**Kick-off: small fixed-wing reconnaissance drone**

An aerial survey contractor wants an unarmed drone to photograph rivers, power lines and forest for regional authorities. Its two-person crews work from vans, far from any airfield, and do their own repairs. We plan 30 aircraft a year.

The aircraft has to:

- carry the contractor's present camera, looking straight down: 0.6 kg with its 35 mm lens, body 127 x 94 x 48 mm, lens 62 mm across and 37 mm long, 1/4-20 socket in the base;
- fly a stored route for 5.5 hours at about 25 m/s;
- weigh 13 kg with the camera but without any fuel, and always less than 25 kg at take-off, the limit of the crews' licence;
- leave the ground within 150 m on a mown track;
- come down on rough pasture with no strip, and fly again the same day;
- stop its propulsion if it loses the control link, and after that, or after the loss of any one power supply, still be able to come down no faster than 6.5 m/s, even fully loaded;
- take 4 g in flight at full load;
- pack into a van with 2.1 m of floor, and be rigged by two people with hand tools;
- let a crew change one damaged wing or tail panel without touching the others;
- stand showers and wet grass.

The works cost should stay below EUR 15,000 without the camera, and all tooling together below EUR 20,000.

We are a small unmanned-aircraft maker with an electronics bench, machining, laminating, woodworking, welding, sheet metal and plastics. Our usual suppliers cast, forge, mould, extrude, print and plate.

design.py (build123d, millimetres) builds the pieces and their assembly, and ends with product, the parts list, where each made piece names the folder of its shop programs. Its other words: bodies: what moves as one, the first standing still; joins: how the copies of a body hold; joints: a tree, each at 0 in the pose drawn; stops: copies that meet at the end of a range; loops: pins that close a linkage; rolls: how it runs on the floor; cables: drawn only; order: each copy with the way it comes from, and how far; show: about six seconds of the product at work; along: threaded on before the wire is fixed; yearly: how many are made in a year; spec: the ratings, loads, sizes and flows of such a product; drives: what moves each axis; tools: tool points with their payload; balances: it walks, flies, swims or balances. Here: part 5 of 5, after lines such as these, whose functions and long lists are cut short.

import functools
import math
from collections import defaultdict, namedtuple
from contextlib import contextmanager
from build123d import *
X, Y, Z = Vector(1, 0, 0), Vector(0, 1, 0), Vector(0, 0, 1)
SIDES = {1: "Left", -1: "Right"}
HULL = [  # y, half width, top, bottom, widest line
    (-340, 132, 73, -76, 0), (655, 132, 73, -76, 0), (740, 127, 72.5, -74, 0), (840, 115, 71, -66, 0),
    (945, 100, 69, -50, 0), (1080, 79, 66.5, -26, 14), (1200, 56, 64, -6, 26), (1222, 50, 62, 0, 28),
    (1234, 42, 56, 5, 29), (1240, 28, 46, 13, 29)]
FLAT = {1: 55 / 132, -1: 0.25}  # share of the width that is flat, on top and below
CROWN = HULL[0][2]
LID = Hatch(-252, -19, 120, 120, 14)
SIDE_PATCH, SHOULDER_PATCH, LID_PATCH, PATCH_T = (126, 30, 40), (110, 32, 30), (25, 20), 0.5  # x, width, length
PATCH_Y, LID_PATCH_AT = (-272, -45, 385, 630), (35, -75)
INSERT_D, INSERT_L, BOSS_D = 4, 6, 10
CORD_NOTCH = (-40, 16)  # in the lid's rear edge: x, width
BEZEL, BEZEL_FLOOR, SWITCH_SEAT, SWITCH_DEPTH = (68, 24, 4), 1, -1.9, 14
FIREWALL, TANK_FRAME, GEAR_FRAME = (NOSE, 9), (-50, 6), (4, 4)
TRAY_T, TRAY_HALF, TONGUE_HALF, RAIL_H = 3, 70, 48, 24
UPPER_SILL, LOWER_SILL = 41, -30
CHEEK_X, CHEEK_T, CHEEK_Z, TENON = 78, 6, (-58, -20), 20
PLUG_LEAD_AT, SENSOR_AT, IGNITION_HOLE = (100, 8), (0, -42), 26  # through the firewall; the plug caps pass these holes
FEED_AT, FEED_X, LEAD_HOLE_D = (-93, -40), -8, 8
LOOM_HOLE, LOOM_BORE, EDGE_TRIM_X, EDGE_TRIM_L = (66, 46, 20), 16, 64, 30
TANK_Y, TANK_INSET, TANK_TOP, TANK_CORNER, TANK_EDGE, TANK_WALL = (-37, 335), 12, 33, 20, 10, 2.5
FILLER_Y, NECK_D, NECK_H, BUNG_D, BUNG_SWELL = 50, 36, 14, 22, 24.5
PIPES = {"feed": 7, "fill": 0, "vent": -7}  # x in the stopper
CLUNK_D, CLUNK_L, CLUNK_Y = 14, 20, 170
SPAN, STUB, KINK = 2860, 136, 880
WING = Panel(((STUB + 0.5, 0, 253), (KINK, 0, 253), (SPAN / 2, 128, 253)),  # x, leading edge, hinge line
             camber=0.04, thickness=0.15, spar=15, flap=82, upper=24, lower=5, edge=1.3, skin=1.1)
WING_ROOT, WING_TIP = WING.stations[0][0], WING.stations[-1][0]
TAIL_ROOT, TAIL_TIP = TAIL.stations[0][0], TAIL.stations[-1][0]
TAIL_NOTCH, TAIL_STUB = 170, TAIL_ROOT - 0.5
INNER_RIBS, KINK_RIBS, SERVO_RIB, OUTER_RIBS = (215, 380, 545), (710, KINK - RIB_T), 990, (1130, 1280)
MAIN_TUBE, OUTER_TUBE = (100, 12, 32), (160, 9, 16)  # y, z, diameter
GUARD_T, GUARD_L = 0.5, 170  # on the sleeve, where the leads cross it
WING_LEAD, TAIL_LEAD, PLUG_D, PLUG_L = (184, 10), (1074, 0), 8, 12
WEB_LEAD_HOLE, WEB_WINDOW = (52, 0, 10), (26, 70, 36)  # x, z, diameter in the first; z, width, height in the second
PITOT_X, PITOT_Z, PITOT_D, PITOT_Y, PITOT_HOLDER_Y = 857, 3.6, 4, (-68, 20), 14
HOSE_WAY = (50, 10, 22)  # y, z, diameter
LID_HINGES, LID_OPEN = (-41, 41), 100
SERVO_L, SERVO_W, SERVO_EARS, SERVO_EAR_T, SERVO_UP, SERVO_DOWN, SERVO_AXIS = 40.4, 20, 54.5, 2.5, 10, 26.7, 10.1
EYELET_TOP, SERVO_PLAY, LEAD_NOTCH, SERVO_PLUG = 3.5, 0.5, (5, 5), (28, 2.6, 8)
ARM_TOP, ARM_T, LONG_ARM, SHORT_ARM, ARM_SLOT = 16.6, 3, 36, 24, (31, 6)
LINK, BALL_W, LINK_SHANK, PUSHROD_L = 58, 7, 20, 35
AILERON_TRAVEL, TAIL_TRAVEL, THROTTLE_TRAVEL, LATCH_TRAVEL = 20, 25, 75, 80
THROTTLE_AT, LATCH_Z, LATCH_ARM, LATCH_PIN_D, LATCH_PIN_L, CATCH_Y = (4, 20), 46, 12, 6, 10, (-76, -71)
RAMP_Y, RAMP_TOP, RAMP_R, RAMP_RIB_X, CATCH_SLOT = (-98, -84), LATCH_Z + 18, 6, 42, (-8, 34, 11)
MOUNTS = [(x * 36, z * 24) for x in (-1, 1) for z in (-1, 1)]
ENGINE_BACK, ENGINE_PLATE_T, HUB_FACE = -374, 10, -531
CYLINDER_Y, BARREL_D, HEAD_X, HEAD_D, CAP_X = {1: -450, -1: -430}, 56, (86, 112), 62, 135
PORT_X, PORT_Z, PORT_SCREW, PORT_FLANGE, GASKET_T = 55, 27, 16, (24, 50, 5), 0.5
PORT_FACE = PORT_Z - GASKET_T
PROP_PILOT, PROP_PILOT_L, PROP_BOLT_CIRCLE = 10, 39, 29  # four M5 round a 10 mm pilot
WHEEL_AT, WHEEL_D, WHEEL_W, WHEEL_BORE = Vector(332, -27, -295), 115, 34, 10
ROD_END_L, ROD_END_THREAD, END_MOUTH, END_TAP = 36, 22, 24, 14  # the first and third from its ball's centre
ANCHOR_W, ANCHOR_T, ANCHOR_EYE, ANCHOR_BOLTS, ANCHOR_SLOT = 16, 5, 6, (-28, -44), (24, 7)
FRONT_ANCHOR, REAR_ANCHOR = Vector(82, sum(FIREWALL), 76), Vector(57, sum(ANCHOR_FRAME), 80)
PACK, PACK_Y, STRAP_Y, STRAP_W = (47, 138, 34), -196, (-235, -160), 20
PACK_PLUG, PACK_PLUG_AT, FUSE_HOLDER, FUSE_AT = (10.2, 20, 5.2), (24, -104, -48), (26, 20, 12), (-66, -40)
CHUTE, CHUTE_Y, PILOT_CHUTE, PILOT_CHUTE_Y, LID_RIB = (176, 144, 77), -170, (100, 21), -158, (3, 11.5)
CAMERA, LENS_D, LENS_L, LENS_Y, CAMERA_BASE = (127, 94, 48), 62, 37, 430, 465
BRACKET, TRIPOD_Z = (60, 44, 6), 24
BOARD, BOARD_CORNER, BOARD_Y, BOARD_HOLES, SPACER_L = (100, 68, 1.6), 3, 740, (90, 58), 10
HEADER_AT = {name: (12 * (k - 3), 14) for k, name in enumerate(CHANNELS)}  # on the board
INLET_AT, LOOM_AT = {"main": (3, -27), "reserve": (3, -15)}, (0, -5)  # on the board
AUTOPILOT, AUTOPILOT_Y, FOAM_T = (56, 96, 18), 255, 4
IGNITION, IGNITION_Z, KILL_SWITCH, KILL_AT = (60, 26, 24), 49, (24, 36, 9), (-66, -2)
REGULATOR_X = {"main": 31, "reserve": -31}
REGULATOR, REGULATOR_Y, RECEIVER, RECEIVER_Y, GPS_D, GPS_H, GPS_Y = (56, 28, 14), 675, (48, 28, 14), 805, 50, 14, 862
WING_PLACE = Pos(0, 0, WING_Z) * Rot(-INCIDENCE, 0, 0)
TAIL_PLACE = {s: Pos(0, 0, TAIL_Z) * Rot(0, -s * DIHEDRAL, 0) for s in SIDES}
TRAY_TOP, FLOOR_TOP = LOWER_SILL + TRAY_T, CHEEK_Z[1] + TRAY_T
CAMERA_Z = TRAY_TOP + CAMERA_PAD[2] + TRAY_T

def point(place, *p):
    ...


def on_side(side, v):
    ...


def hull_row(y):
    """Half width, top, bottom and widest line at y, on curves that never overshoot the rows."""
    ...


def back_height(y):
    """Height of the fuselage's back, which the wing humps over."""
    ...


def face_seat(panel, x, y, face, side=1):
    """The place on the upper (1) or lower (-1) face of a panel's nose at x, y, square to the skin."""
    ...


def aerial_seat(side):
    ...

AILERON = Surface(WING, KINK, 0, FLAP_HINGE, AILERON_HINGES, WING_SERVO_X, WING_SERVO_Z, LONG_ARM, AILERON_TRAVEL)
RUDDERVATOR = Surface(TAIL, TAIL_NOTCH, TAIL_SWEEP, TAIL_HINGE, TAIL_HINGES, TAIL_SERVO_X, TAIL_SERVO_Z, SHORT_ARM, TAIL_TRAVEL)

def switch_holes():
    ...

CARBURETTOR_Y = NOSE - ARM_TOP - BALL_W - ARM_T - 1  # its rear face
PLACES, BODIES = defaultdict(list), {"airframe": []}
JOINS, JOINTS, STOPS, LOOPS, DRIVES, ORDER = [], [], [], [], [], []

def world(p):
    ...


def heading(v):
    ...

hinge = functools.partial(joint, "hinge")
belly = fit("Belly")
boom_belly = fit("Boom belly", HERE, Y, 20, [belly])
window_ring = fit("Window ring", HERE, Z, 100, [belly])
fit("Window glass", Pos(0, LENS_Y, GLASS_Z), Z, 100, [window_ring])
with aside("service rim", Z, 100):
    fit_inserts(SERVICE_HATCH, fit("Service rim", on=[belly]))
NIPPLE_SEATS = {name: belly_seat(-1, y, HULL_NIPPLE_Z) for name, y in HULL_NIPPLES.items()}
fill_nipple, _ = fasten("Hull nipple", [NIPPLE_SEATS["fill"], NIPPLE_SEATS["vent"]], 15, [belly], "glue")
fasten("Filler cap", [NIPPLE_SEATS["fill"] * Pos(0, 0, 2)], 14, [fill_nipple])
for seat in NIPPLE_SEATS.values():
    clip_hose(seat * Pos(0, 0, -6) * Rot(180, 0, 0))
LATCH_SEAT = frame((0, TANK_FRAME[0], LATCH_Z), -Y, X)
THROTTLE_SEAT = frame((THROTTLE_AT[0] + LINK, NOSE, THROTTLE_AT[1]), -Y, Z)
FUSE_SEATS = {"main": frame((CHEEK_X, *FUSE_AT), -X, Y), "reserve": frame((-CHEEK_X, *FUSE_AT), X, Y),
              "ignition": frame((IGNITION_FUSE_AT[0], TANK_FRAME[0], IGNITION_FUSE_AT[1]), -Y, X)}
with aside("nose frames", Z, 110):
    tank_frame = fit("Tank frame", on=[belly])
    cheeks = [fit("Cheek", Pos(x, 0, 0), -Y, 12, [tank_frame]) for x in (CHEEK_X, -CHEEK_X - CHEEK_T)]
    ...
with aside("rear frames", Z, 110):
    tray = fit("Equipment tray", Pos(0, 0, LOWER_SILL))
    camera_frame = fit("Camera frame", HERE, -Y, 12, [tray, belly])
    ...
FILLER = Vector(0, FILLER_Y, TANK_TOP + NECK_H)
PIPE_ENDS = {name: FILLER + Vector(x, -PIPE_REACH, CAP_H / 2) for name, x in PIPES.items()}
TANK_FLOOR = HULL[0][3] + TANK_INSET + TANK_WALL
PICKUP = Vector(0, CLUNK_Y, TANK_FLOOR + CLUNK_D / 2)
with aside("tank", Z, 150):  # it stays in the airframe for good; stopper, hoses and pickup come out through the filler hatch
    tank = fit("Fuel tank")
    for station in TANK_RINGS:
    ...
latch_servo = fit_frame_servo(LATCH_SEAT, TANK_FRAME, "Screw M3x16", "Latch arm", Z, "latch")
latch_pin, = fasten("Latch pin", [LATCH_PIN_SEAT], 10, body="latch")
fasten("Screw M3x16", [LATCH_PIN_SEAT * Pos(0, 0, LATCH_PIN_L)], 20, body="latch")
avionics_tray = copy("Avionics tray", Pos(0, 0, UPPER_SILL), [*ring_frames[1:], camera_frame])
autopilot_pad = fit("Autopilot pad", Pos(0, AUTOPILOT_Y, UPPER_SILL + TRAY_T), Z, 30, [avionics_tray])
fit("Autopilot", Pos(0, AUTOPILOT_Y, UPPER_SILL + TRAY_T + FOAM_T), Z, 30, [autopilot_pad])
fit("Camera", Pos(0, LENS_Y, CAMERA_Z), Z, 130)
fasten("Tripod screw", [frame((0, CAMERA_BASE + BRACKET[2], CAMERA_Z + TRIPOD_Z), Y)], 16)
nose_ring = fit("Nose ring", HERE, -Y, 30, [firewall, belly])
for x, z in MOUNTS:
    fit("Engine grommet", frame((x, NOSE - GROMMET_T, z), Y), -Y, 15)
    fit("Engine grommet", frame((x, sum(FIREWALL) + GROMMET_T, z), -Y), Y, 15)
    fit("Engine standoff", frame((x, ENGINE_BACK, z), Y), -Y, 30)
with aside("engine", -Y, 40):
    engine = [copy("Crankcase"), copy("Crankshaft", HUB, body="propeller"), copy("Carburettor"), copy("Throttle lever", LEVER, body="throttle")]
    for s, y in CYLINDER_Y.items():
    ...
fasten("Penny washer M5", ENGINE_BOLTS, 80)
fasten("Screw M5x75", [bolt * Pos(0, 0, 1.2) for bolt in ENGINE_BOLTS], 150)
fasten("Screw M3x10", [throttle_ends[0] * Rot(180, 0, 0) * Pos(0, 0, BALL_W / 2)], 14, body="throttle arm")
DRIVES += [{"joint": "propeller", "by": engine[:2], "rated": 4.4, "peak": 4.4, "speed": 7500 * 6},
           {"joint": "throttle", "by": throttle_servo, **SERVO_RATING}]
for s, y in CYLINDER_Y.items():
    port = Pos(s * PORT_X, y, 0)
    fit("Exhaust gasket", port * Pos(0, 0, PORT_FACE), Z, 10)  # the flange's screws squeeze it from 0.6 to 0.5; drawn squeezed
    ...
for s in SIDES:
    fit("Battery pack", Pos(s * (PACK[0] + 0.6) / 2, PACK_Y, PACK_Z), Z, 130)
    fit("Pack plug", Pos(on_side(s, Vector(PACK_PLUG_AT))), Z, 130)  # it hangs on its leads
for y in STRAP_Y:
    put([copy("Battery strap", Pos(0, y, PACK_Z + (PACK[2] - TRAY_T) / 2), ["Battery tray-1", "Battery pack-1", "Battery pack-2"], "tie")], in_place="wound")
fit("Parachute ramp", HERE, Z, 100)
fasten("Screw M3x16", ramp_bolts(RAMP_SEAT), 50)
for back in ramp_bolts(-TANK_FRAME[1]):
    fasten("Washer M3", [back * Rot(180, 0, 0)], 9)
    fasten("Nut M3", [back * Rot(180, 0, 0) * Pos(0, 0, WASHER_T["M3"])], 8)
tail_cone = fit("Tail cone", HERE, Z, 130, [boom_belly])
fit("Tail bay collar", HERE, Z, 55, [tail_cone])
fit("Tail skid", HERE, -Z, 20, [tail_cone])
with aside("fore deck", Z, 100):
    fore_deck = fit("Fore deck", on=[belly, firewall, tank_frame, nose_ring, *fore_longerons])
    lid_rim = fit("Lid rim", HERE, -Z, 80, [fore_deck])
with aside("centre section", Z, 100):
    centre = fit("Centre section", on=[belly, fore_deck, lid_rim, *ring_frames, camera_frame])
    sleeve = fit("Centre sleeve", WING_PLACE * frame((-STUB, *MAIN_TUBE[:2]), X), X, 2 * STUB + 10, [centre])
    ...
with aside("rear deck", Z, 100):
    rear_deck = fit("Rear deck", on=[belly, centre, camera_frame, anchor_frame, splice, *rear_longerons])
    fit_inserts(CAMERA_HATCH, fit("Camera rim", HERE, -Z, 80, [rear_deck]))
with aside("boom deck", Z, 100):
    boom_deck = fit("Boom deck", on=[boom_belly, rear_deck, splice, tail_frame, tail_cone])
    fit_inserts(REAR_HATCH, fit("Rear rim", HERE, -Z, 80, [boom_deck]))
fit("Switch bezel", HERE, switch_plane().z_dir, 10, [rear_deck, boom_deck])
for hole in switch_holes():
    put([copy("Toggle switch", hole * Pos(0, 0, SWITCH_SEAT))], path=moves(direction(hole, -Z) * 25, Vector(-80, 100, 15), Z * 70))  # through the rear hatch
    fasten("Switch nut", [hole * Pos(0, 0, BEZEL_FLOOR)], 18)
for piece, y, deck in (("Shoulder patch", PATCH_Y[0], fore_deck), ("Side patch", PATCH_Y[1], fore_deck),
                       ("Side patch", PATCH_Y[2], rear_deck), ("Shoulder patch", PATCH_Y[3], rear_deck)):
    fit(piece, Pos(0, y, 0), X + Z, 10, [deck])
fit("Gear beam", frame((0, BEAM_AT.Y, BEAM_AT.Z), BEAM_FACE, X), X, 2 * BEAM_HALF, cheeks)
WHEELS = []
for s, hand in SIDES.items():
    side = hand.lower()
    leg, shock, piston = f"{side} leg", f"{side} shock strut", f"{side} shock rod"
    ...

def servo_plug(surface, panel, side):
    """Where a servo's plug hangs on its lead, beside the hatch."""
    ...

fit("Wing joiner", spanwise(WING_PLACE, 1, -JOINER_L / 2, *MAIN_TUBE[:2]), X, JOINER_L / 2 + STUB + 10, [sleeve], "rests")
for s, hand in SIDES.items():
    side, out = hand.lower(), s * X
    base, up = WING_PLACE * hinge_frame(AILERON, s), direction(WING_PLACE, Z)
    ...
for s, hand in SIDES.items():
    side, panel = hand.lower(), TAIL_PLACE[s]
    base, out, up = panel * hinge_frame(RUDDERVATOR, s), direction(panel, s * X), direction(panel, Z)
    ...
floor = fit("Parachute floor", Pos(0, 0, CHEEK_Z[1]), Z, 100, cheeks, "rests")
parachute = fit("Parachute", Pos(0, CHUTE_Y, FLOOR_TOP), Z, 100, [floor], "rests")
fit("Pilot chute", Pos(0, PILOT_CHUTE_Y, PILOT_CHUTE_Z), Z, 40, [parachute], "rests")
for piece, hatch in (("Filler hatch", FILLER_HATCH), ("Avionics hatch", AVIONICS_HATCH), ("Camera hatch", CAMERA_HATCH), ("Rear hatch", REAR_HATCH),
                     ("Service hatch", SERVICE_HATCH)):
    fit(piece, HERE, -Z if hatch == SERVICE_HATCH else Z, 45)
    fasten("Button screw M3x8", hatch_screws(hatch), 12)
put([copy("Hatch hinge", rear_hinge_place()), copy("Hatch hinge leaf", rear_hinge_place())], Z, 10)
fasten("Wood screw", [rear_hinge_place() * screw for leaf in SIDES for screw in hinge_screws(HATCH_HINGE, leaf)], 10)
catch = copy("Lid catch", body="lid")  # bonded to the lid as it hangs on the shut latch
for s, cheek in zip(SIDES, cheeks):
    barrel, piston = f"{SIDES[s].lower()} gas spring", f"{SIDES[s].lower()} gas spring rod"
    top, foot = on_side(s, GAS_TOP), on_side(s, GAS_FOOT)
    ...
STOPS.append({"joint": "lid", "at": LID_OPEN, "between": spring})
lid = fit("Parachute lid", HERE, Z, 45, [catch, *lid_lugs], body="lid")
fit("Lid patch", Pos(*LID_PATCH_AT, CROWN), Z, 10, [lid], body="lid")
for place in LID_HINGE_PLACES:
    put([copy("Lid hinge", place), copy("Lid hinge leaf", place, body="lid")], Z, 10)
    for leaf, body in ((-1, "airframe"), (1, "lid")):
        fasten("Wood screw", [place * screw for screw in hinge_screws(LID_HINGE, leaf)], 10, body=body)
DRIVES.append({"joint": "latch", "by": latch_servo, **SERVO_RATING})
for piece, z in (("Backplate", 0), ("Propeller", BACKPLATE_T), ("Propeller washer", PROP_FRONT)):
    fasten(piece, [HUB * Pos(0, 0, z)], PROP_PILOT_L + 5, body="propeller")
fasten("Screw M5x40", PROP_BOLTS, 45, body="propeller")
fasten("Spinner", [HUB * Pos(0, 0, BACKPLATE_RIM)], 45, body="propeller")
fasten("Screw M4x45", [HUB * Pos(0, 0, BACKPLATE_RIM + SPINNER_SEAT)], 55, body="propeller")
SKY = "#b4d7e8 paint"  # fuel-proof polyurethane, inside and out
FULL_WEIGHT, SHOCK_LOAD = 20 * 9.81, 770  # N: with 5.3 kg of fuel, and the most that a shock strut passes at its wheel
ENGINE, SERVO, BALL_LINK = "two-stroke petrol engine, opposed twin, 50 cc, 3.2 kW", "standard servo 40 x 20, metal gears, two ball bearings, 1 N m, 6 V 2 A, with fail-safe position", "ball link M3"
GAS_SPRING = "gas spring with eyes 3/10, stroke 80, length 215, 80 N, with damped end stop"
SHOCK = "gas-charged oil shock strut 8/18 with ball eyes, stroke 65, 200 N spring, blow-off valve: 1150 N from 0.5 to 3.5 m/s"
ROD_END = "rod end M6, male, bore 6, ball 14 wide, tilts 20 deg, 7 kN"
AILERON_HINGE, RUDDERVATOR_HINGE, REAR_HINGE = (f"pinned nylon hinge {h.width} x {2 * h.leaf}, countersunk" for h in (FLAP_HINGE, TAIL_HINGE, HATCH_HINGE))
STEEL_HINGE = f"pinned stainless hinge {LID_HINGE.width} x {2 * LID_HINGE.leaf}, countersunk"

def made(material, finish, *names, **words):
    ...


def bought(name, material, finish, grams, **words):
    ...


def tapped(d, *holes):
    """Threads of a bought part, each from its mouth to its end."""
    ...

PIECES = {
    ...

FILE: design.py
    **made("stainless steel 304", "stainless steel", "Pitot tube"),
    **made("HDPE", "white plastic", "Fuel tank"),
    **made("foam", "dark grey foam", "Autopilot pad", "Camera pad"),
    **made("FR4", "green", "Servo board"),
    "Crankcase": bought(ENGINE, "aluminium", "dark grey aluminium", 760, threads=[
        *tapped(5, *(((x, ENGINE_BACK, z), (x, ENGINE_BACK - ENGINE_PLATE_T, z)) for x, z in MOUNTS)),
        *tapped(4, *(((s * PORT_X, y + k * PORT_SCREW, PORT_FACE), (s * PORT_X, y + k * PORT_SCREW, PORT_FACE - 11)) for s, y in CYLINDER_Y.items() for k in SIDES))]),
    "Crankshaft": bought(ENGINE, "steel", "aluminium", 330, threads=[
        *tapped(5, *((p.position, p.position - Z * 16) for p in PolarLocations(PROP_BOLT_CIRCLE / 2, 4, 45).local_locations)),
        *tapped(4, ((0, 0, PROP_PILOT_L), (0, 0, PROP_PILOT_L - 13)))]),
    "Cylinder head": bought(ENGINE, "aluminium", "#2a55a8 paint", 95),
    "Plug cap": bought(ENGINE, "steel", "steel", 25),
    "Carburettor": bought(ENGINE, "aluminium", "dark grey aluminium", 115),
    "Throttle lever": bought(ENGINE, "steel", "zinc steel", 5, threads=tapped(3, ((SHORT_ARM, 0, 0), (SHORT_ARM, 0, ARM_T)))),
    "Engine grommet": bought("shouldered engine mount grommet 12 x 8, FKM", "rubber FKM", "black rubber", 2),
    "Lead grommet": bought("sleeve grommet 8 x 5, FKM", "rubber FKM", "black rubber", 0.7),
    "Split grommet": bought("slit sleeve grommet 26 x 5, NBR", "rubber NBR", "black rubber", 6.5),
    "Loom grommet": bought("sleeve grommet 20 x 16, NBR", "rubber NBR", "black rubber", 1.3),
    "Edge trim": bought("U edge trim for 4 mm, NBR", "rubber NBR", "black rubber", 0.8),
    "Tank band": bought("sponge tape 12 x 4, closed cell, NBR", "rubber NBR", "black rubber", 4),
    "Tank pad": bought("sponge pad 70 x 50 x 10, closed cell, NBR", "rubber NBR", "black rubber", 5),
    "Exhaust gasket": bought("exhaust gasket 0.6, graphite on steel", "graphite", "dark grey plastic", 1),
    "Propeller": bought("propeller 20 x 10, carbon", "carbon fibre", "#26262a plastic", 130),
    "Wheel": bought("light wheel 115 x 34, plain bore 10", "polyurethane foam on nylon", "#a9c0c6 plastic", 105),
    "Rear strut": bought(SHOCK, "steel", SKY, 105),
    "Rear rod": bought(SHOCK, "steel", "blackened steel", 42),
    "Rod sleeve": bought(SHOCK, "aluminium", SKY, 9),
    "Shock ball": bought(SHOCK, "steel", "steel", 6),
    "Rod end": bought(ROD_END, "steel", SKY, 15,
                      threads=[{"male": True, "d": 6, "pitch": 1, "from": [ROD_END_L - ROD_END_THREAD, 0, 0], "to": [ROD_END_L, 0, 0]}]),
    "Rod end ball": bought(ROD_END, "steel", "steel", 6),
    "Gas spring": bought(GAS_SPRING, "steel", "black paint", 26),
    "Gas spring rod": bought(GAS_SPRING, "stainless steel", "stainless steel", 9),
    "Shoulder screw": bought("shoulder screw 4 x 6, M3, 12.9", "steel", "blackened steel", 1.7,
                             threads=[{"male": True, "d": 3, "pitch": 0.5, "from": [0, 0, -1.5], "to": [0, 0, -7]}]),
    "Servo": bought(SERVO, "pa6, glass-filled", "black plastic", 53.8),
    "Servo output": bought(SERVO, "brass", "brass", 1.2),
    **{name: bought(f"servo arm 25T, {arm} mm, tapped M3", "aluminium", "aluminium", round(arm / 10, 1),
                    threads=tapped(3, ((arm, 0, ARM_TOP), (arm, 0, ARM_TOP - ARM_T))))
       for name, arm in (("Long servo arm", LONG_ARM), ("Short servo arm", SHORT_ARM), ("Latch arm", LATCH_ARM))},
    "Link socket": bought(BALL_LINK, "PA6", "black plastic", 0.6, threads=tapped(3, ((LINK_SHANK, 0, 0), (LINK_SHANK - 10, 0, 0)))),
    "Link ball": bought(BALL_LINK, "brass", "brass", 1.1),
    "Aileron hinge": bought(AILERON_HINGE, "PA6", SKY, 0.8),
    "Aileron hinge leaf": bought(AILERON_HINGE, "PA6", SKY, 0.5),
    "Ruddervator hinge": bought(RUDDERVATOR_HINGE, "PA6", SKY, 0.4),
    "Ruddervator hinge leaf": bought(RUDDERVATOR_HINGE, "PA6", SKY, 0.3),
    "Hatch hinge": bought(REAR_HINGE, "PA6", SKY, 1),
    "Hatch hinge leaf": bought(REAR_HINGE, "PA6", SKY, 0.7),
    "Lid hinge": bought(STEEL_HINGE, "stainless steel", SKY, 7),
    "Lid hinge leaf": bought(STEEL_HINGE, "stainless steel", SKY, 4),
    "Main spar tube": bought("carbon tube 32 x 1, 743 long", "carbon fibre", "black plastic", 112),
    "Outer spar tube": bought("carbon tube 16 x 1", "carbon fibre", "black plastic", 52),
    "Centre sleeve": bought("carbon tube 32 x 1, 272 long", "carbon fibre", "black plastic", 41),
    "Wing joiner": bought("telescoping carbon tube, ground to 29.8, bore 26, 900 long, ends chamfered", "carbon fibre", "black plastic", 232),
    "Tail rod": bought("carbon rod 8", "carbon fibre", "black plastic", 18),
    "Root plug": bought("round keyed plug, 3 poles, 5 A", "PA6", "black plastic", 1.5),
    "Root socket": bought("round keyed socket, 3 poles, 5 A", "PA6", "black plastic", 1.5),
    "Air plug": bought("push-fit air plug with O-ring, barbed for 3 mm hose", "PA6", "white plastic", 0.9),
    "Air socket": bought("push-fit air socket, barbed for 3 mm hose", "PA6", "white plastic", 0.8),
    "Sleeve guard": bought("glass cloth insulating tape, wound 0.5 thick", "fabric", "white fabric", 10, flexible=True),
    **{name: bought(f"self-adhesive cloth patch {size[-2]} x {size[-1]}", "fabric", "#a5714a fabric", 0.4, flexible=True)
       for name, size in (("Side patch", SIDE_PATCH), ("Shoulder patch", SHOULDER_PATCH), ("Lid patch", LID_PATCH))},
    "Root tape": bought("cloth tape 35 mm", "fabric", "#9fd9a4 plastic", 6, flexible=True),
    "Filler cap": bought("push-on cap for a 3.6 nipple, FKM", "rubber FKM", "black rubber", 0.6),
    "Hull nipple": bought("bulkhead fuel nipple 6, barbed for 3 mm hose", "aluminium", "aluminium", 1),
    "Tank stopper": bought("expanding tank stopper 22, NBR, with feed, fill and vent pipe", "rubber NBR", "black rubber", 16),
    "Fuel pickup": bought("weighted fuel pickup with filter, barbed for 3 mm hose", "brass", "brass", 18),
    "Hose clip": bought("spring hose clip 5", "spring steel", "zinc steel", 0.4),
    "Window glass": bought("optical window 70 x 2", "glass", "clear", 19),
    "Camera": bought("mirrorless camera with 35 mm lens and its own cell", "magnesium", "black plastic", 600,
                     threads=tapped(6.35, ((0, CAMERA_BASE - LENS_Y, TRIPOD_Z), (0, CAMERA_BASE - LENS_Y - 6.5, TRIPOD_Z)))),
    "Tripod screw": bought("socket screw 1/4-20 x 7/16", "steel", "zinc steel", 5,
                           threads=[{"male": True, "d": 6.35, "pitch": 1.27, "from": [0, 0, 0], "to": [0, 0, -11]}]),
    "Battery pack": bought("lithium pack 11.1 V 5300 mAh with protection, balancer and thermistor", "lithium polymer", "blue plastic", 395),
    "Pack plug": bought("XT30 plug and socket, 15 A", "PA6", "yellow plastic", 2),
    "Fuse holder": bought("in-line mini blade fuse holder with fuse, 32 V 15 A at most", "PA6", "black plastic", 9),
    "Servo plug": bought("servo plug and socket, 3 poles at 2.54, 3 A, latched", "PA6", "black plastic", 1),
    "Battery strap": bought("hook-and-loop strap 20 mm", "webbing", "black fabric", 5, flexible=True),
    "Parachute": bought("packed parachute 7 m2 with riser", "fabric", "white fabric", 520),
    "Pilot chute": bought("packed pilot chute 0.6 m on its coil spring, 40 N, 250 free", "fabric", "white fabric", 80),
    "Autopilot": bought("autopilot 6 V 2 W with inertial, air pressure and airspeed sensors", "aluminium", "dark grey paint", 85),
    "Ignition unit": bought("capacitor-discharge twin ignition 6 to 14.4 V 0.5 A", "aluminium", "aluminium", 130),
    "Kill switch": bought("optical ignition kill switch 16 V 3 A, open without signal", "PA6", "black plastic", 12),
    "Regulator": bought("switching servo regulator 6 to 6.5 V 15 A, off only while its switch is closed", "aluminium", "aluminium", 38),
    "Radio receiver": bought("radio receiver 8 channels 5 V", "ABS", "black plastic", 16),
    "Satellite receiver": bought("satellite receiver with compass 5 V", "ABS", "black plastic", 30),
    "Patch aerial": bought("ceramic satellite patch aerial 25 x 25", "ceramic", "#8a6a55 plastic", 10),
    "Latch pin": bought("aluminium round spacer M3 x 10, plain, outside 6", "aluminium", "plain aluminium", 0.55),
    "Board standoff": bought("hexagon standoff M3 x 10, female-female, 5.5 across flats, brass", "brass", "brass", 1.76,
                             threads=tapped(3, *(((0, 0, end), (0, 0, SPACER_L / 2)) for end in (0, SPACER_L)))),
    "Penny washer M4": bought("large or penny washer M4, 16 x 1.2, zinc steel", "mild steel", "zinc steel", 1.76),
    "Penny washer M5": bought("large or penny washer M5, 20 x 1.2, zinc steel", "mild steel", "zinc steel", 2.75),
    "Toggle switch": bought("miniature toggle switch, on-off, 3 A 30 V", "brass", "chrome", 4,
                            threads=[{"male": True, "d": 6, "pitch": 0.75, "from": [0, 0, 0.5], "to": [0, 0, 8]}]),
    "Switch nut": bought("switch nut M6 x 0.75, 8 across flats", "brass", "chrome", 0.5, threads=tapped(6, ((0, 0, 0), (0, 0, 2)))),
    "Threaded insert": {"bought": f"INSERT M3x{INSERT_L}"},
    "Pushrod": {"bought": f"ROD M3x{PUSHROD_L}"},
    "Wood screw": {"bought": "WOOD 2x8"},
    "Servo screw": {"bought": "TAPPING 2.9x9.5"},
    **{name: {"bought": f"{norm} {name.split()[-1]}"} for name in PLACES
       for kind, norm in (("Screw M", "ISO4762"), ("Button screw M", "ISO7380"), ("Nut M", "ISO10511"), ("Thin nut M", "ISO4035"), ("Washer M", "ISO7089"))
       if name.startswith(kind)},
}


def cable(d, finish, *corners, reach=None, on_lid=None):
    """Straight runs between corners, with a bend round each; what lies within on_lid rides on the lid."""
    corners = [Vector(c) for c in corners]
    runs = [b - a for a, b in zip(corners, corners[1:])]
    through = [(corners[0], runs[0])]
    for corner, before, after in zip(corners[1:], runs, runs[1:]):
        cut = min(reach or 4 * d, 0.48 * before.length, 0.48 * after.length)
        through += [(corner - before.normalized() * cut, before), (corner + after.normalized() * cut, after)]
    through.append((corners[-1], runs[-1]))
    return {"d": d, "finish": finish,
            "through": [["lid" if on_lid and on_lid.front < p.Y < on_lid.rear and abs(p.X) < on_lid.half_front else "airframe", world(p), heading(way)] for p, way in through]}


def pack_leads(side, rail):
    """A pack's two leads through its plug, the red one through its fuse, and on to its regulator."""
    x, y, z = side * PACK_PLUG_AT[0], PACK_PLUG_AT[1], PACK_PLUG_AT[2] + PACK_PLUG[2] / 2
    red, black, front, rear = x + side * 2.5, x - side * 2.5, y - PACK_PLUG[1] / 2, y + PACK_PLUG[1] / 2
    into, out_of = point(FUSE_SEATS[rail], 0, 0, FUSE_HOLDER[2]), point(FUSE_SEATS[rail], 0, side * -FUSE_HOLDER[1] / 2, FUSE_HOLDER[2] / 2)
    across_bay = {pole: [(-45, y, 0), (52, y, 0)] * (side < 0) for pole, y in (("+", -66), ("-", -70))}

    def to_regulator(pole, shift):
        lane, inlet = LANES[rail + pole], REGULATOR_X[rail] + shift
        return [*across_bay[pole], *from_nose(rail + pole), (lane - 12, 605, 14), (lane - 12, 645, 14), (inlet, REGULATOR_Y - 9, 12), (inlet, REGULATOR_Y - 9, REGULATOR_TOP)]

    return [*(cable(3.5, finish, (lead, PACK_Y + PACK[1] / 2, z), (lead, front, z)) for lead, finish in ((red, RED), (black, BLACK))),
            cable(3.5, RED, (red, rear, z), (red, FUSE_AT[0] - 6, z), into - X * side * 16, into),
            cable(3.5, RED, out_of, out_of + Z * 24, *to_regulator("+", 2.5)),
            cable(3.5, BLACK, (black, rear, z), (black, FUSE_AT[0] - 10, z), (side * 45, FUSE_AT[0] - 10, -30), (side * 62, FUSE_AT[0] - 8, -10), *to_regulator("-", -2.5))]


def ignition_leads():
    """From the reserve pack's plug, the red one through its own fuse, and forward beside that pack to the kill switch."""
    x, rear, z = -PACK_PLUG_AT[0], PACK_PLUG_AT[1] + PACK_PLUG[1] / 2, PACK_PLUG_AT[2] + PACK_PLUG[2] / 2
    into, out_of = (point(FUSE_SEATS["ignition"], k * 7, 0, FUSE_HOLDER[2]) for k in SIDES)

    def forward(lane):
        return [(lane, -100, z), (lane, -292, z), (lane, -292, -10), (lane, BACK + KILL_SWITCH[2], -10)]

    return [cable(2, RED, (x - 2.5, rear, z), (x - 2.5, rear + 10, z), into - Y * 14, into),
            cable(2, RED, out_of, out_of - Y * 20, *forward(KILL_AT[0] + 2)),
            cable(2, BLACK, (x + 2.5, rear, z), (x + 2.5, rear + 12, z + 5), (-50, rear + 10, z + 5), *forward(KILL_AT[0] + 5))]


def over_sleeve(lane):
    return [(lane, MAIN_TUBE[0] + k * 13, SLEEVE_TOP + 3) for k in (-1, 1)]


def over_tank(lane):
    """Aft over the wing's sleeve, well clear of the tank, and through the camera frame."""
    return [(lane, 20, LOOM_HOLE[1] + 2), *over_sleeve(lane), (lane, 146, LOOM_HOLE[1] + 2), (lane, 500, LOOM_HOLE[1] + 2)]


def from_nose(lead):
    """Through its place in the left grommet of the tank frame, and on in its lane."""
    place = Vector(LOOM_HOLE[:2]) + (X * 4.5).rotate(Axis.Z, 60 * list(LANES).index(lead))
    return [*((place.X, TANK_FRAME[0] + y, place.Y) for y in (-20, 24)), *over_tank(LANES[lead])]


def from_stopper(pipe):
    """A hose from the tank's neck forward through the right grommet."""
    end, stagger = PIPE_ENDS[pipe], 5 * PIPES[pipe] / PIPES["feed"]
    lane = stagger - LOOM_HOLE[0]
    return [end + Y * 10, (end.X, 3 - stagger, end.Z), (lane, -21 - stagger, LOOM_HOLE[1]), (lane, -74 - stagger, LOOM_HOLE[1])]


def down_to(at, x=None):
    """From the camera bay through the anchor frame to a plug on the board."""
    plug = Vector(at[0], BOARD_Y + at[1], BOARD_TOP)
    return [(plug.X if x is None else x, 605, 14), (plug.X, 660, 14), (plug.X, plug.Y, 14), plug]


def up_from(at):
    return down_to(at)[:1:-1]


def servo_leads(plug, *from_root):
    """From a panel's root round a slack loop to the servo's plug, and from there to the servo."""
    half = SERVO_PLUG[0] / 2
    return [[*from_root, *(point(plug, x, 0, z) for x, z in ((half + 8, -9), (-half - 12, -9), (-half - 12, 0), (-half, 0)))],
            [point(plug, x, 0, z) for x, z in ((half, 0), (SERVO_L / 2 + 12, 0), (SERVO_L / 2 + 12, 17), (SERVO_L / 2, 17))]]


def wing_leads(side):
    y, z = WING_LEAD
    return [[point(WING_PLACE, side * x, y, z) for x in (STUB - PLUG_L, 75)] + [(side * 68, 250, 54), (side * 68, 480, 54), *down_to(HEADER_AT[f"{SIDES[side].lower()} aileron"], side * 40)],
            *servo_leads(servo_plug(AILERON, WING_PLACE, side), point(WING_PLACE, side * (WING_ROOT + PLUG_L), y, z))]


def tail_leads(side):
    panel, (y, z) = TAIL_PLACE[side], TAIL_LEAD
    through_web = [(side * WEB_LEAD_HOLE[0], along, WEB_LEAD_HOLE[1]) for along in (1005, y)]
    return [[*up_from(HEADER_AT[f"{SIDES[side].lower()} ruddervator"]), (side * 20, 940, 14), *through_web, *(point(panel, side * x, y, z) for x in (60, TAIL_STUB - PLUG_L))],
            *servo_leads(servo_plug(RUDDERVATOR, panel, side), *(point(panel, side * x, y, z) for x in (TAIL_ROOT + PLUG_L, TAIL_NOTCH + 4)))]


def aerial_lead(side):
    seat = aerial_seat(side)
    return [seat.position, point(seat, 0, 0, -13), *((side * x, y, z) for x, y, z in (
        (80, 215, 56), (63, 260, 57), (63, 480, 57), (66, 605, 20), (66, 660, 20), (10, GPS_Y, 12), (10, GPS_Y, TRAY_TOP + GPS_H)))]


def on_back(x, y, lift=2.6):
    half, _, _, mid = hull_row(y)
    flat = FLAT[1] * half
    return Vector(x, y, mid + (back_height(y) - mid + lift) * math.sqrt(1 - (max(abs(x) - flat, 0) / (half - flat + lift)) ** 2))


def on_flank(y, angle, lift=3):
    """On the left side, so many degrees above the seam."""
    half, flat, a = HULL[0][1], FLAT[1] * HULL[0][1], math.radians(angle)
    return Vector(flat + (half - flat + lift) * math.cos(a), y, (CROWN + lift) * math.sin(a))


def coil(grow, lift):
    """One turn of slack on the centre section, ending where the bridle's legs meet the riser."""
    return [*(on_back(20 + (52 + grow) * math.cos(a), 18 + (40 + grow) * math.sin(a), lift) for a in (k * math.pi / 4 for k in range(1, 8))), CONFLUENCE]


def on_wing_root(y):
    return point(WING_PLACE * face_seat(WING, STUB - 5, y, 1), 0, 0, 2.8)


def eye(anchor, side, y):
    return on_side(side, anchor) + Y * (ANCHOR_T / 2 + y)


def cord(*corners):
    return cable(4, "#2f6b3a fabric", *corners, reach=40, on_lid=LID)


BLACK, RED, HOSE = "black rubber", "red rubber", "#d9c25a rubber"
BACK, BOX_Z = sum(FIREWALL), TRAY_TOP + 7
BOARD_TOP, REGULATOR_TOP = TRAY_TOP + SPACER_L + BOARD[2], TRAY_TOP + REGULATOR[2]
PILOT_Z, PILOT_PLUG = UPPER_SILL + TRAY_T + FOAM_T + AUTOPILOT[2] / 2, AUTOPILOT_Y + AUTOPILOT[1] / 2 - 6
MAIN_SWITCH, IGNITION_SWITCH = (hole * Pos(0, 0, SWITCH_SEAT - SWITCH_DEPTH) for hole in switch_holes()[::-1])
CARBURETTOR_MID = (ENGINE_BACK + CARBURETTOR_Y) / 2
SLEEVE_TOP = point(WING_PLACE, 0, *MAIN_TUBE[:2]).Z + MAIN_TUBE[2] / 2 + GUARD_T
LANES = {"main+": 69, "main-": 65, "reserve+": 61, "reserve-": 57, "throttle": 53.5, "kill": 50.5, "latch": 47.5, "pitot": 76}  # x
HOSE_X, HOSE_Z = -CHEEK_X - CHEEK_T - 7, -50  # the feed hose runs outside the battery box
CONFLUENCE = on_back(72, 18, 12)

# Rails: Battery pack-1, 11.1 V, feeds the main regulator, set to 6.5 V, through its plug and a 15 A fuse. Battery pack-2 feeds the reserve
#   regulator, set to 6.2 V, in the same way, and through a 3 A fuse and the kill switch the ignition unit. Both regulators run unless the
#   main switch is closed. On the board Schottky diodes give the higher of the two to the servo rail, 6 V, behind a 10 A fuse, with a 2 A
#   resetting fuse at each header; a further pair feeds the safe rail, 6 V, which carries only the autopilot with its receivers and the latch
#   servo, each on its own resetting fuse. No one pack, plug, regulator, fuse or shorted servo takes the parachute's release away.
#   In cruise autopilot and receivers take 0.43 A, four surfaces 0.2 A each, throttle and latch 0.1 A: 9.3 W from the packs, and 5.6 W for
#   the ignition. That is 82 of their 118 Wh in 5.5 hours. The camera has its own cell.
# Drives: each servo has its driver and potentiometer inside, and a three-core lead to its keyed, latched header; those of the wings and
#   tail panels have plugs at the hatch and the root. Without pulses the latch servo opens and the throttle shuts.
#   The ignition unit fires both plugs, timed by the Hall sensor at the hub.
# Sensors: pitot hose, radio, satellite receiver with its two aerials and the camera's shutter go to the autopilot, and its loom to the board.
#   The airspeed sensor's static port is open to the hull
# Stop: the kill switch conducts only while the board's kill channel reaches it through the ignition switch.
# The loom is laced to each frame that it passes; the lacing is left out
CABLES = [
    *pack_leads(1, "main"),
    *pack_leads(-1, "reserve"),
    *ignition_leads(),
    *(cable(3.5, finish, (REGULATOR_X[rail] / 2 + x, REGULATOR_Y + 6, REGULATOR_TOP), (REGULATOR_X[rail] / 2 + x, REGULATOR_Y + 6, z),
            *((INLET_AT[rail][0] + x, BOARD_Y + INLET_AT[rail][1], height) for height in (z, BOARD_TOP)))
      for rail, z in (("main", 8), ("reserve", 13)) for x, finish in ((2.5, RED), (-2.5, BLACK))),
    *(cable(2, BLACK, MAIN_SWITCH.position, point(MAIN_SWITCH, 0, 0, -40), (x + 15, REGULATOR_Y, 3), (x + 15, REGULATOR_Y, REGULATOR_TOP)) for x in REGULATOR_X.values()),
    cable(2, BLACK, IGNITION_SWITCH.position, point(IGNITION_SWITCH, 0, 0, -25), (50, 700, 22), (0, 735, 22), *down_to(HEADER_AT["kill"])[2:]),
    cable(2, BLACK, (KILL_AT[0], BACK + KILL_SWITCH[2], 8), (KILL_AT[0], -262, 8), (112, -262, 8), (112, -74, 8), *from_nose("kill"),
          (30, 605, 22), (30, 650, 22), point(IGNITION_SWITCH, 0, 0, -25), IGNITION_SWITCH.position),
    *(cable(2, finish, (KILL_AT[0], BACK + y, KILL_AT[1] + KILL_SWITCH[1] / 2), (KILL_AT[0], BACK + y, IGNITION_Z), (-IGNITION[0] / 2, BACK + y, IGNITION_Z))
      for y, finish in ((4, RED), (7, BLACK))),
    *(cable(5, BLACK, (s * 18, BACK + IGNITION[2], IGNITION_Z), (s * 18, -268, IGNITION_Z), (s * PLUG_LEAD_AT[0], -278, PLUG_LEAD_AT[1]),
            (s * PLUG_LEAD_AT[0], -355, PLUG_LEAD_AT[1]), (s * (CAP_X - 7), -390, 0), (s * (CAP_X - 7), y + 16, 0)) for s, y in CYLINDER_Y.items()),
    cable(2, BLACK, (0, BACK + 12, IGNITION_Z - 7), *((SENSOR_AT[0], y, SENSOR_AT[1]) for y in (BACK + 12, -345)), (0, -400, -36), (0, -500, -36), (0, -500, -18.4)),
    cable(2.5, BLACK, point(THROTTLE_SEAT, SERVO_AXIS, 0, -22), point(THROTTLE_SEAT, SERVO_AXIS + 14, 0, -22), (112, -255, 12), (112, -76, 12),
          *from_nose("throttle"), *down_to(HEADER_AT["throttle"], 24)),
    cable(2.5, BLACK, point(LATCH_SEAT, SERVO_AXIS, 0, -22), (LANES["latch"], -28, LATCH_Z), *over_tank(LANES["latch"]), *down_to(HEADER_AT["latch"], 15)),
    *(cable(2.5, BLACK, *lead) for s in SIDES for lead in wing_leads(s) + tail_leads(s)),
    cable(5, BLACK, (-8, PILOT_PLUG, PILOT_Z), (-8, 320, PILOT_Z), (-8, 335, 52), (-12, 500, 50), (-12, 605, 22), (-12, 700, 22), (0, BOARD_Y + LOOM_AT[1], 22), down_to(LOOM_AT)[-1]),
    cable(2, BLACK, (2, PILOT_PLUG, PILOT_Z), (2, 320, PILOT_Z), (2, 335, 52), (-36, 500, 50), (-50, 605, 10), (-50, 790, 0), (-30, RECEIVER_Y + 27, BOX_Z),
          (-6, RECEIVER_Y + 27, BOX_Z), (-6, RECEIVER_Y + REGULATOR[1] / 2 - 6, BOX_Z)),
    cable(3, BLACK, (7, PILOT_PLUG, PILOT_Z), (7, 320, PILOT_Z), (7, 335, 52), (-44, 500, 50), (-58, 605, 10), (-58, 720, 10), (-58, GPS_Y, BOX_Z), (-GPS_D / 2, GPS_Y, BOX_Z)),
    *(cable(1.5, BLACK, *aerial_lead(s)) for s in SIDES),
    cable(2, BLACK, (12, PILOT_PLUG, PILOT_Z), (12, 320, PILOT_Z), (12, 335, 52), (36, 420, 50), (36, 420, CAMERA_Z + CAMERA[2])),
    # The pitot hose parts at the wing's root, where its coupling closes as the wing slides home
    cable(5, "clear", *(point(WING_PLACE, *p) for p in ((PITOT_X, PITOT_Y[1] + 5, PITOT_Z), (PITOT_X, HOSE_WAY[0] + 4, PITOT_Z + 2), (KINK_RIBS[0] + 40, *HOSE_WAY[:2]),
                                                        (WING_ROOT + PLUG_L + 1, *HOSE_WAY[:2])))),
    cable(5, "clear", *(point(WING_PLACE, x, *HOSE_WAY[:2]) for x in (STUB - PLUG_L - 1, LANES["pitot"])), *over_sleeve(LANES["pitot"]),
          (LANES["pitot"] - 4, 146, PILOT_Z - 2), (15, 170, PILOT_Z), (15, AUTOPILOT_Y - AUTOPILOT[1] / 2, PILOT_Z)),
    # Fuel: the tank is filled and drained from outside, and vents there; no hose leaves it below the fuel's level
    cable(5, HOSE, PICKUP - Y * (CLUNK_L / 2 + 1), PICKUP - Y * 60, (PIPES["feed"], FILLER_Y, -35), FILLER + Vector(PIPES["feed"], 0, -9), reach=40),
    cable(5, HOSE, FILLER - Z * 9, (0, FILLER_Y, -20), (-20, 110, TANK_FLOOR + 3), (-20, TANK_Y[1] - 15, TANK_FLOOR + 3), reach=40),
    *(cable(5, HOSE, *from_stopper(pipe), *(point(seat, 0, 0, z) for z in (-36, -4.5))) for pipe, seat in NIPPLE_SEATS.items()),
    cable(5, HOSE, *from_stopper("feed"), (HOSE_X, -69, 0), (HOSE_X, -69, HOSE_Z), (HOSE_X, -275, HOSE_Z), *((FEED_AT[0], y, FEED_AT[1]) for y in (-297, -350)),
          (FEED_X, CARBURETTOR_MID, HOSE_Z), (FEED_X, CARBURETTOR_MID, -12.5)),

    # Bridle: front legs of 685 and a rear leg of 895 with its loop meet over the balance point, so that the aircraft hangs 10 degrees
    # nose up and the wheels touch before the skid
    cord(eye(FRONT_ANCHOR, -1, 0), eye(FRONT_ANCHOR, -1, 30), *(on_back(*p) for p in ((-78, -230), (-35, -140), LID_PATCH_AT)), on_back(62, -12, 4),
         on_flank(-16, 42, 8), on_back(84, 8, 7), *coil(0, 6)),
    cord(eye(FRONT_ANCHOR, 1, 0), eye(FRONT_ANCHOR, 1, 25), *(on_flank(*p) for p in ((PATCH_Y[0] + 8, 48), (-225, 22), (-150, 5), (-70, 3), (PATCH_Y[1], 20), (-12, 36), (-8, 58))),
         on_back(78, 12, 4), *coil(3, 3.5)),
    cord((CORD_NOTCH[0] - 12, CHUTE_Y + CHUTE[1] / 2 - 10, FLOOR_TOP + CHUTE[2]), *((CORD_NOTCH[0] - 12, y, RAMP_TOP + 3) for y in (-96, -52)),
         (CORD_NOTCH[0], LID.rear - 12, RAMP_TOP + 3), (CORD_NOTCH[0], LID.rear - 12, CROWN + 14), on_back(-15, -32, 12), on_back(45, -25, 12), on_back(68, 5, 10), *coil(-3, 10)),
    cord(eye(REAR_ANCHOR, 1, 0), eye(REAR_ANCHOR, 1, 22), *(on_back(*p) for p in ((15, 672), (-35, 725), (-70, 765), (-84, 725), (-66, 672))), eye(REAR_ANCHOR, -1, 18), eye(REAR_ANCHOR, -1, 0)),
    cord(on_back(15, 672, 6), *(on_back(*p, 5) for p in ((75, 668), (112, 625), (127, 570), (127, 370))), point(WING_PLACE, STUB - 5, 335, 5),  # the bridle's rear leg
         *(on_wing_root(y) for y in (230, 180, 130, 90, 55)), on_back(95, 30, 16), CONFLUENCE),
]

product = {
    "name": "Petrol V-tail photo drone",
    "yearly": 30,
    "pieces": PIECES,
    "bodies": BODIES,
    "joins": JOINS,
    "joints": JOINTS,
    "stops": STOPS,
    "loops": LOOPS,
    "drives": DRIVES,
    "tools": [{"on": "Camera bracket-1", "at": world((0, LENS_Y, CAMERA_Z)), "payload_kg": 0.6}],
    "balances": True,  # it flies
    "rolls": {"along": [0, -1, 0], "wheels": WHEELS},
    "cables": CABLES,
    "order": ORDER,
    "show": [
        {"move": {"propeller": 720, "throttle": THROTTLE_TRAVEL, "roll": 50}, "seconds": 1.2},
        {"move": {"propeller": 1800, "roll": 200, "left aileron": 18, "right aileron": -3, "left ruddervator": 35, "right ruddervator": 30}, "seconds": 1.2, "steady": True},
        {"move": {"propeller": 2880, "roll": 350, "left aileron": -22, "right aileron": 37, "left ruddervator": -10, "right ruddervator": 35}, "seconds": 1.2, "steady": True},
        {"move": {"propeller": 3600, "roll": 400, "throttle": 0, "left aileron": 0, "right aileron": 0, "left ruddervator": 0, "right ruddervator": 0}, "seconds": 1.2},
        {"move": {"latch": LATCH_TRAVEL}, "seconds": 0.4},
        {"move": {"lid": LID_OPEN}, "seconds": 0.8}],
    "spec": {"size": [SPAN, 1850, None], "grams": 13000, "volts": 11.1, "run_hours": 5.5, "flows": [
        {"of": "petrol", "bar": 0.1, "bore": 2, "in": world(PIPE_ENDS["fill"] + Y * 2), "out": world(PIPE_ENDS["feed"] + Y * 2)}], "loads": [
        *({"on": f"Main spar tube-{k}", "newtons": round(4 * FULL_WEIGHT / 2), "way": heading(Z), "at": world(point(WING_PLACE, s * 650, *MAIN_TUBE[:2]))}
          for k, s in enumerate(SIDES, 1)),  # 4 g in flight
        *({"on": f"Axle-{k}", "newtons": SHOCK_LOAD, "way": [0, 0, 1], "at": world(on_side(s, WHEEL_AT))}
          for k, s in enumerate(SIDES, 1)),  # landing under the canopy
        {"on": "Bridle anchor-1", "newtons": round(5 * FULL_WEIGHT / 2), "way": heading(Y), "at": world(eye(FRONT_ANCHOR, 1, 0))}]},  # 5 g as the canopy opens behind
}
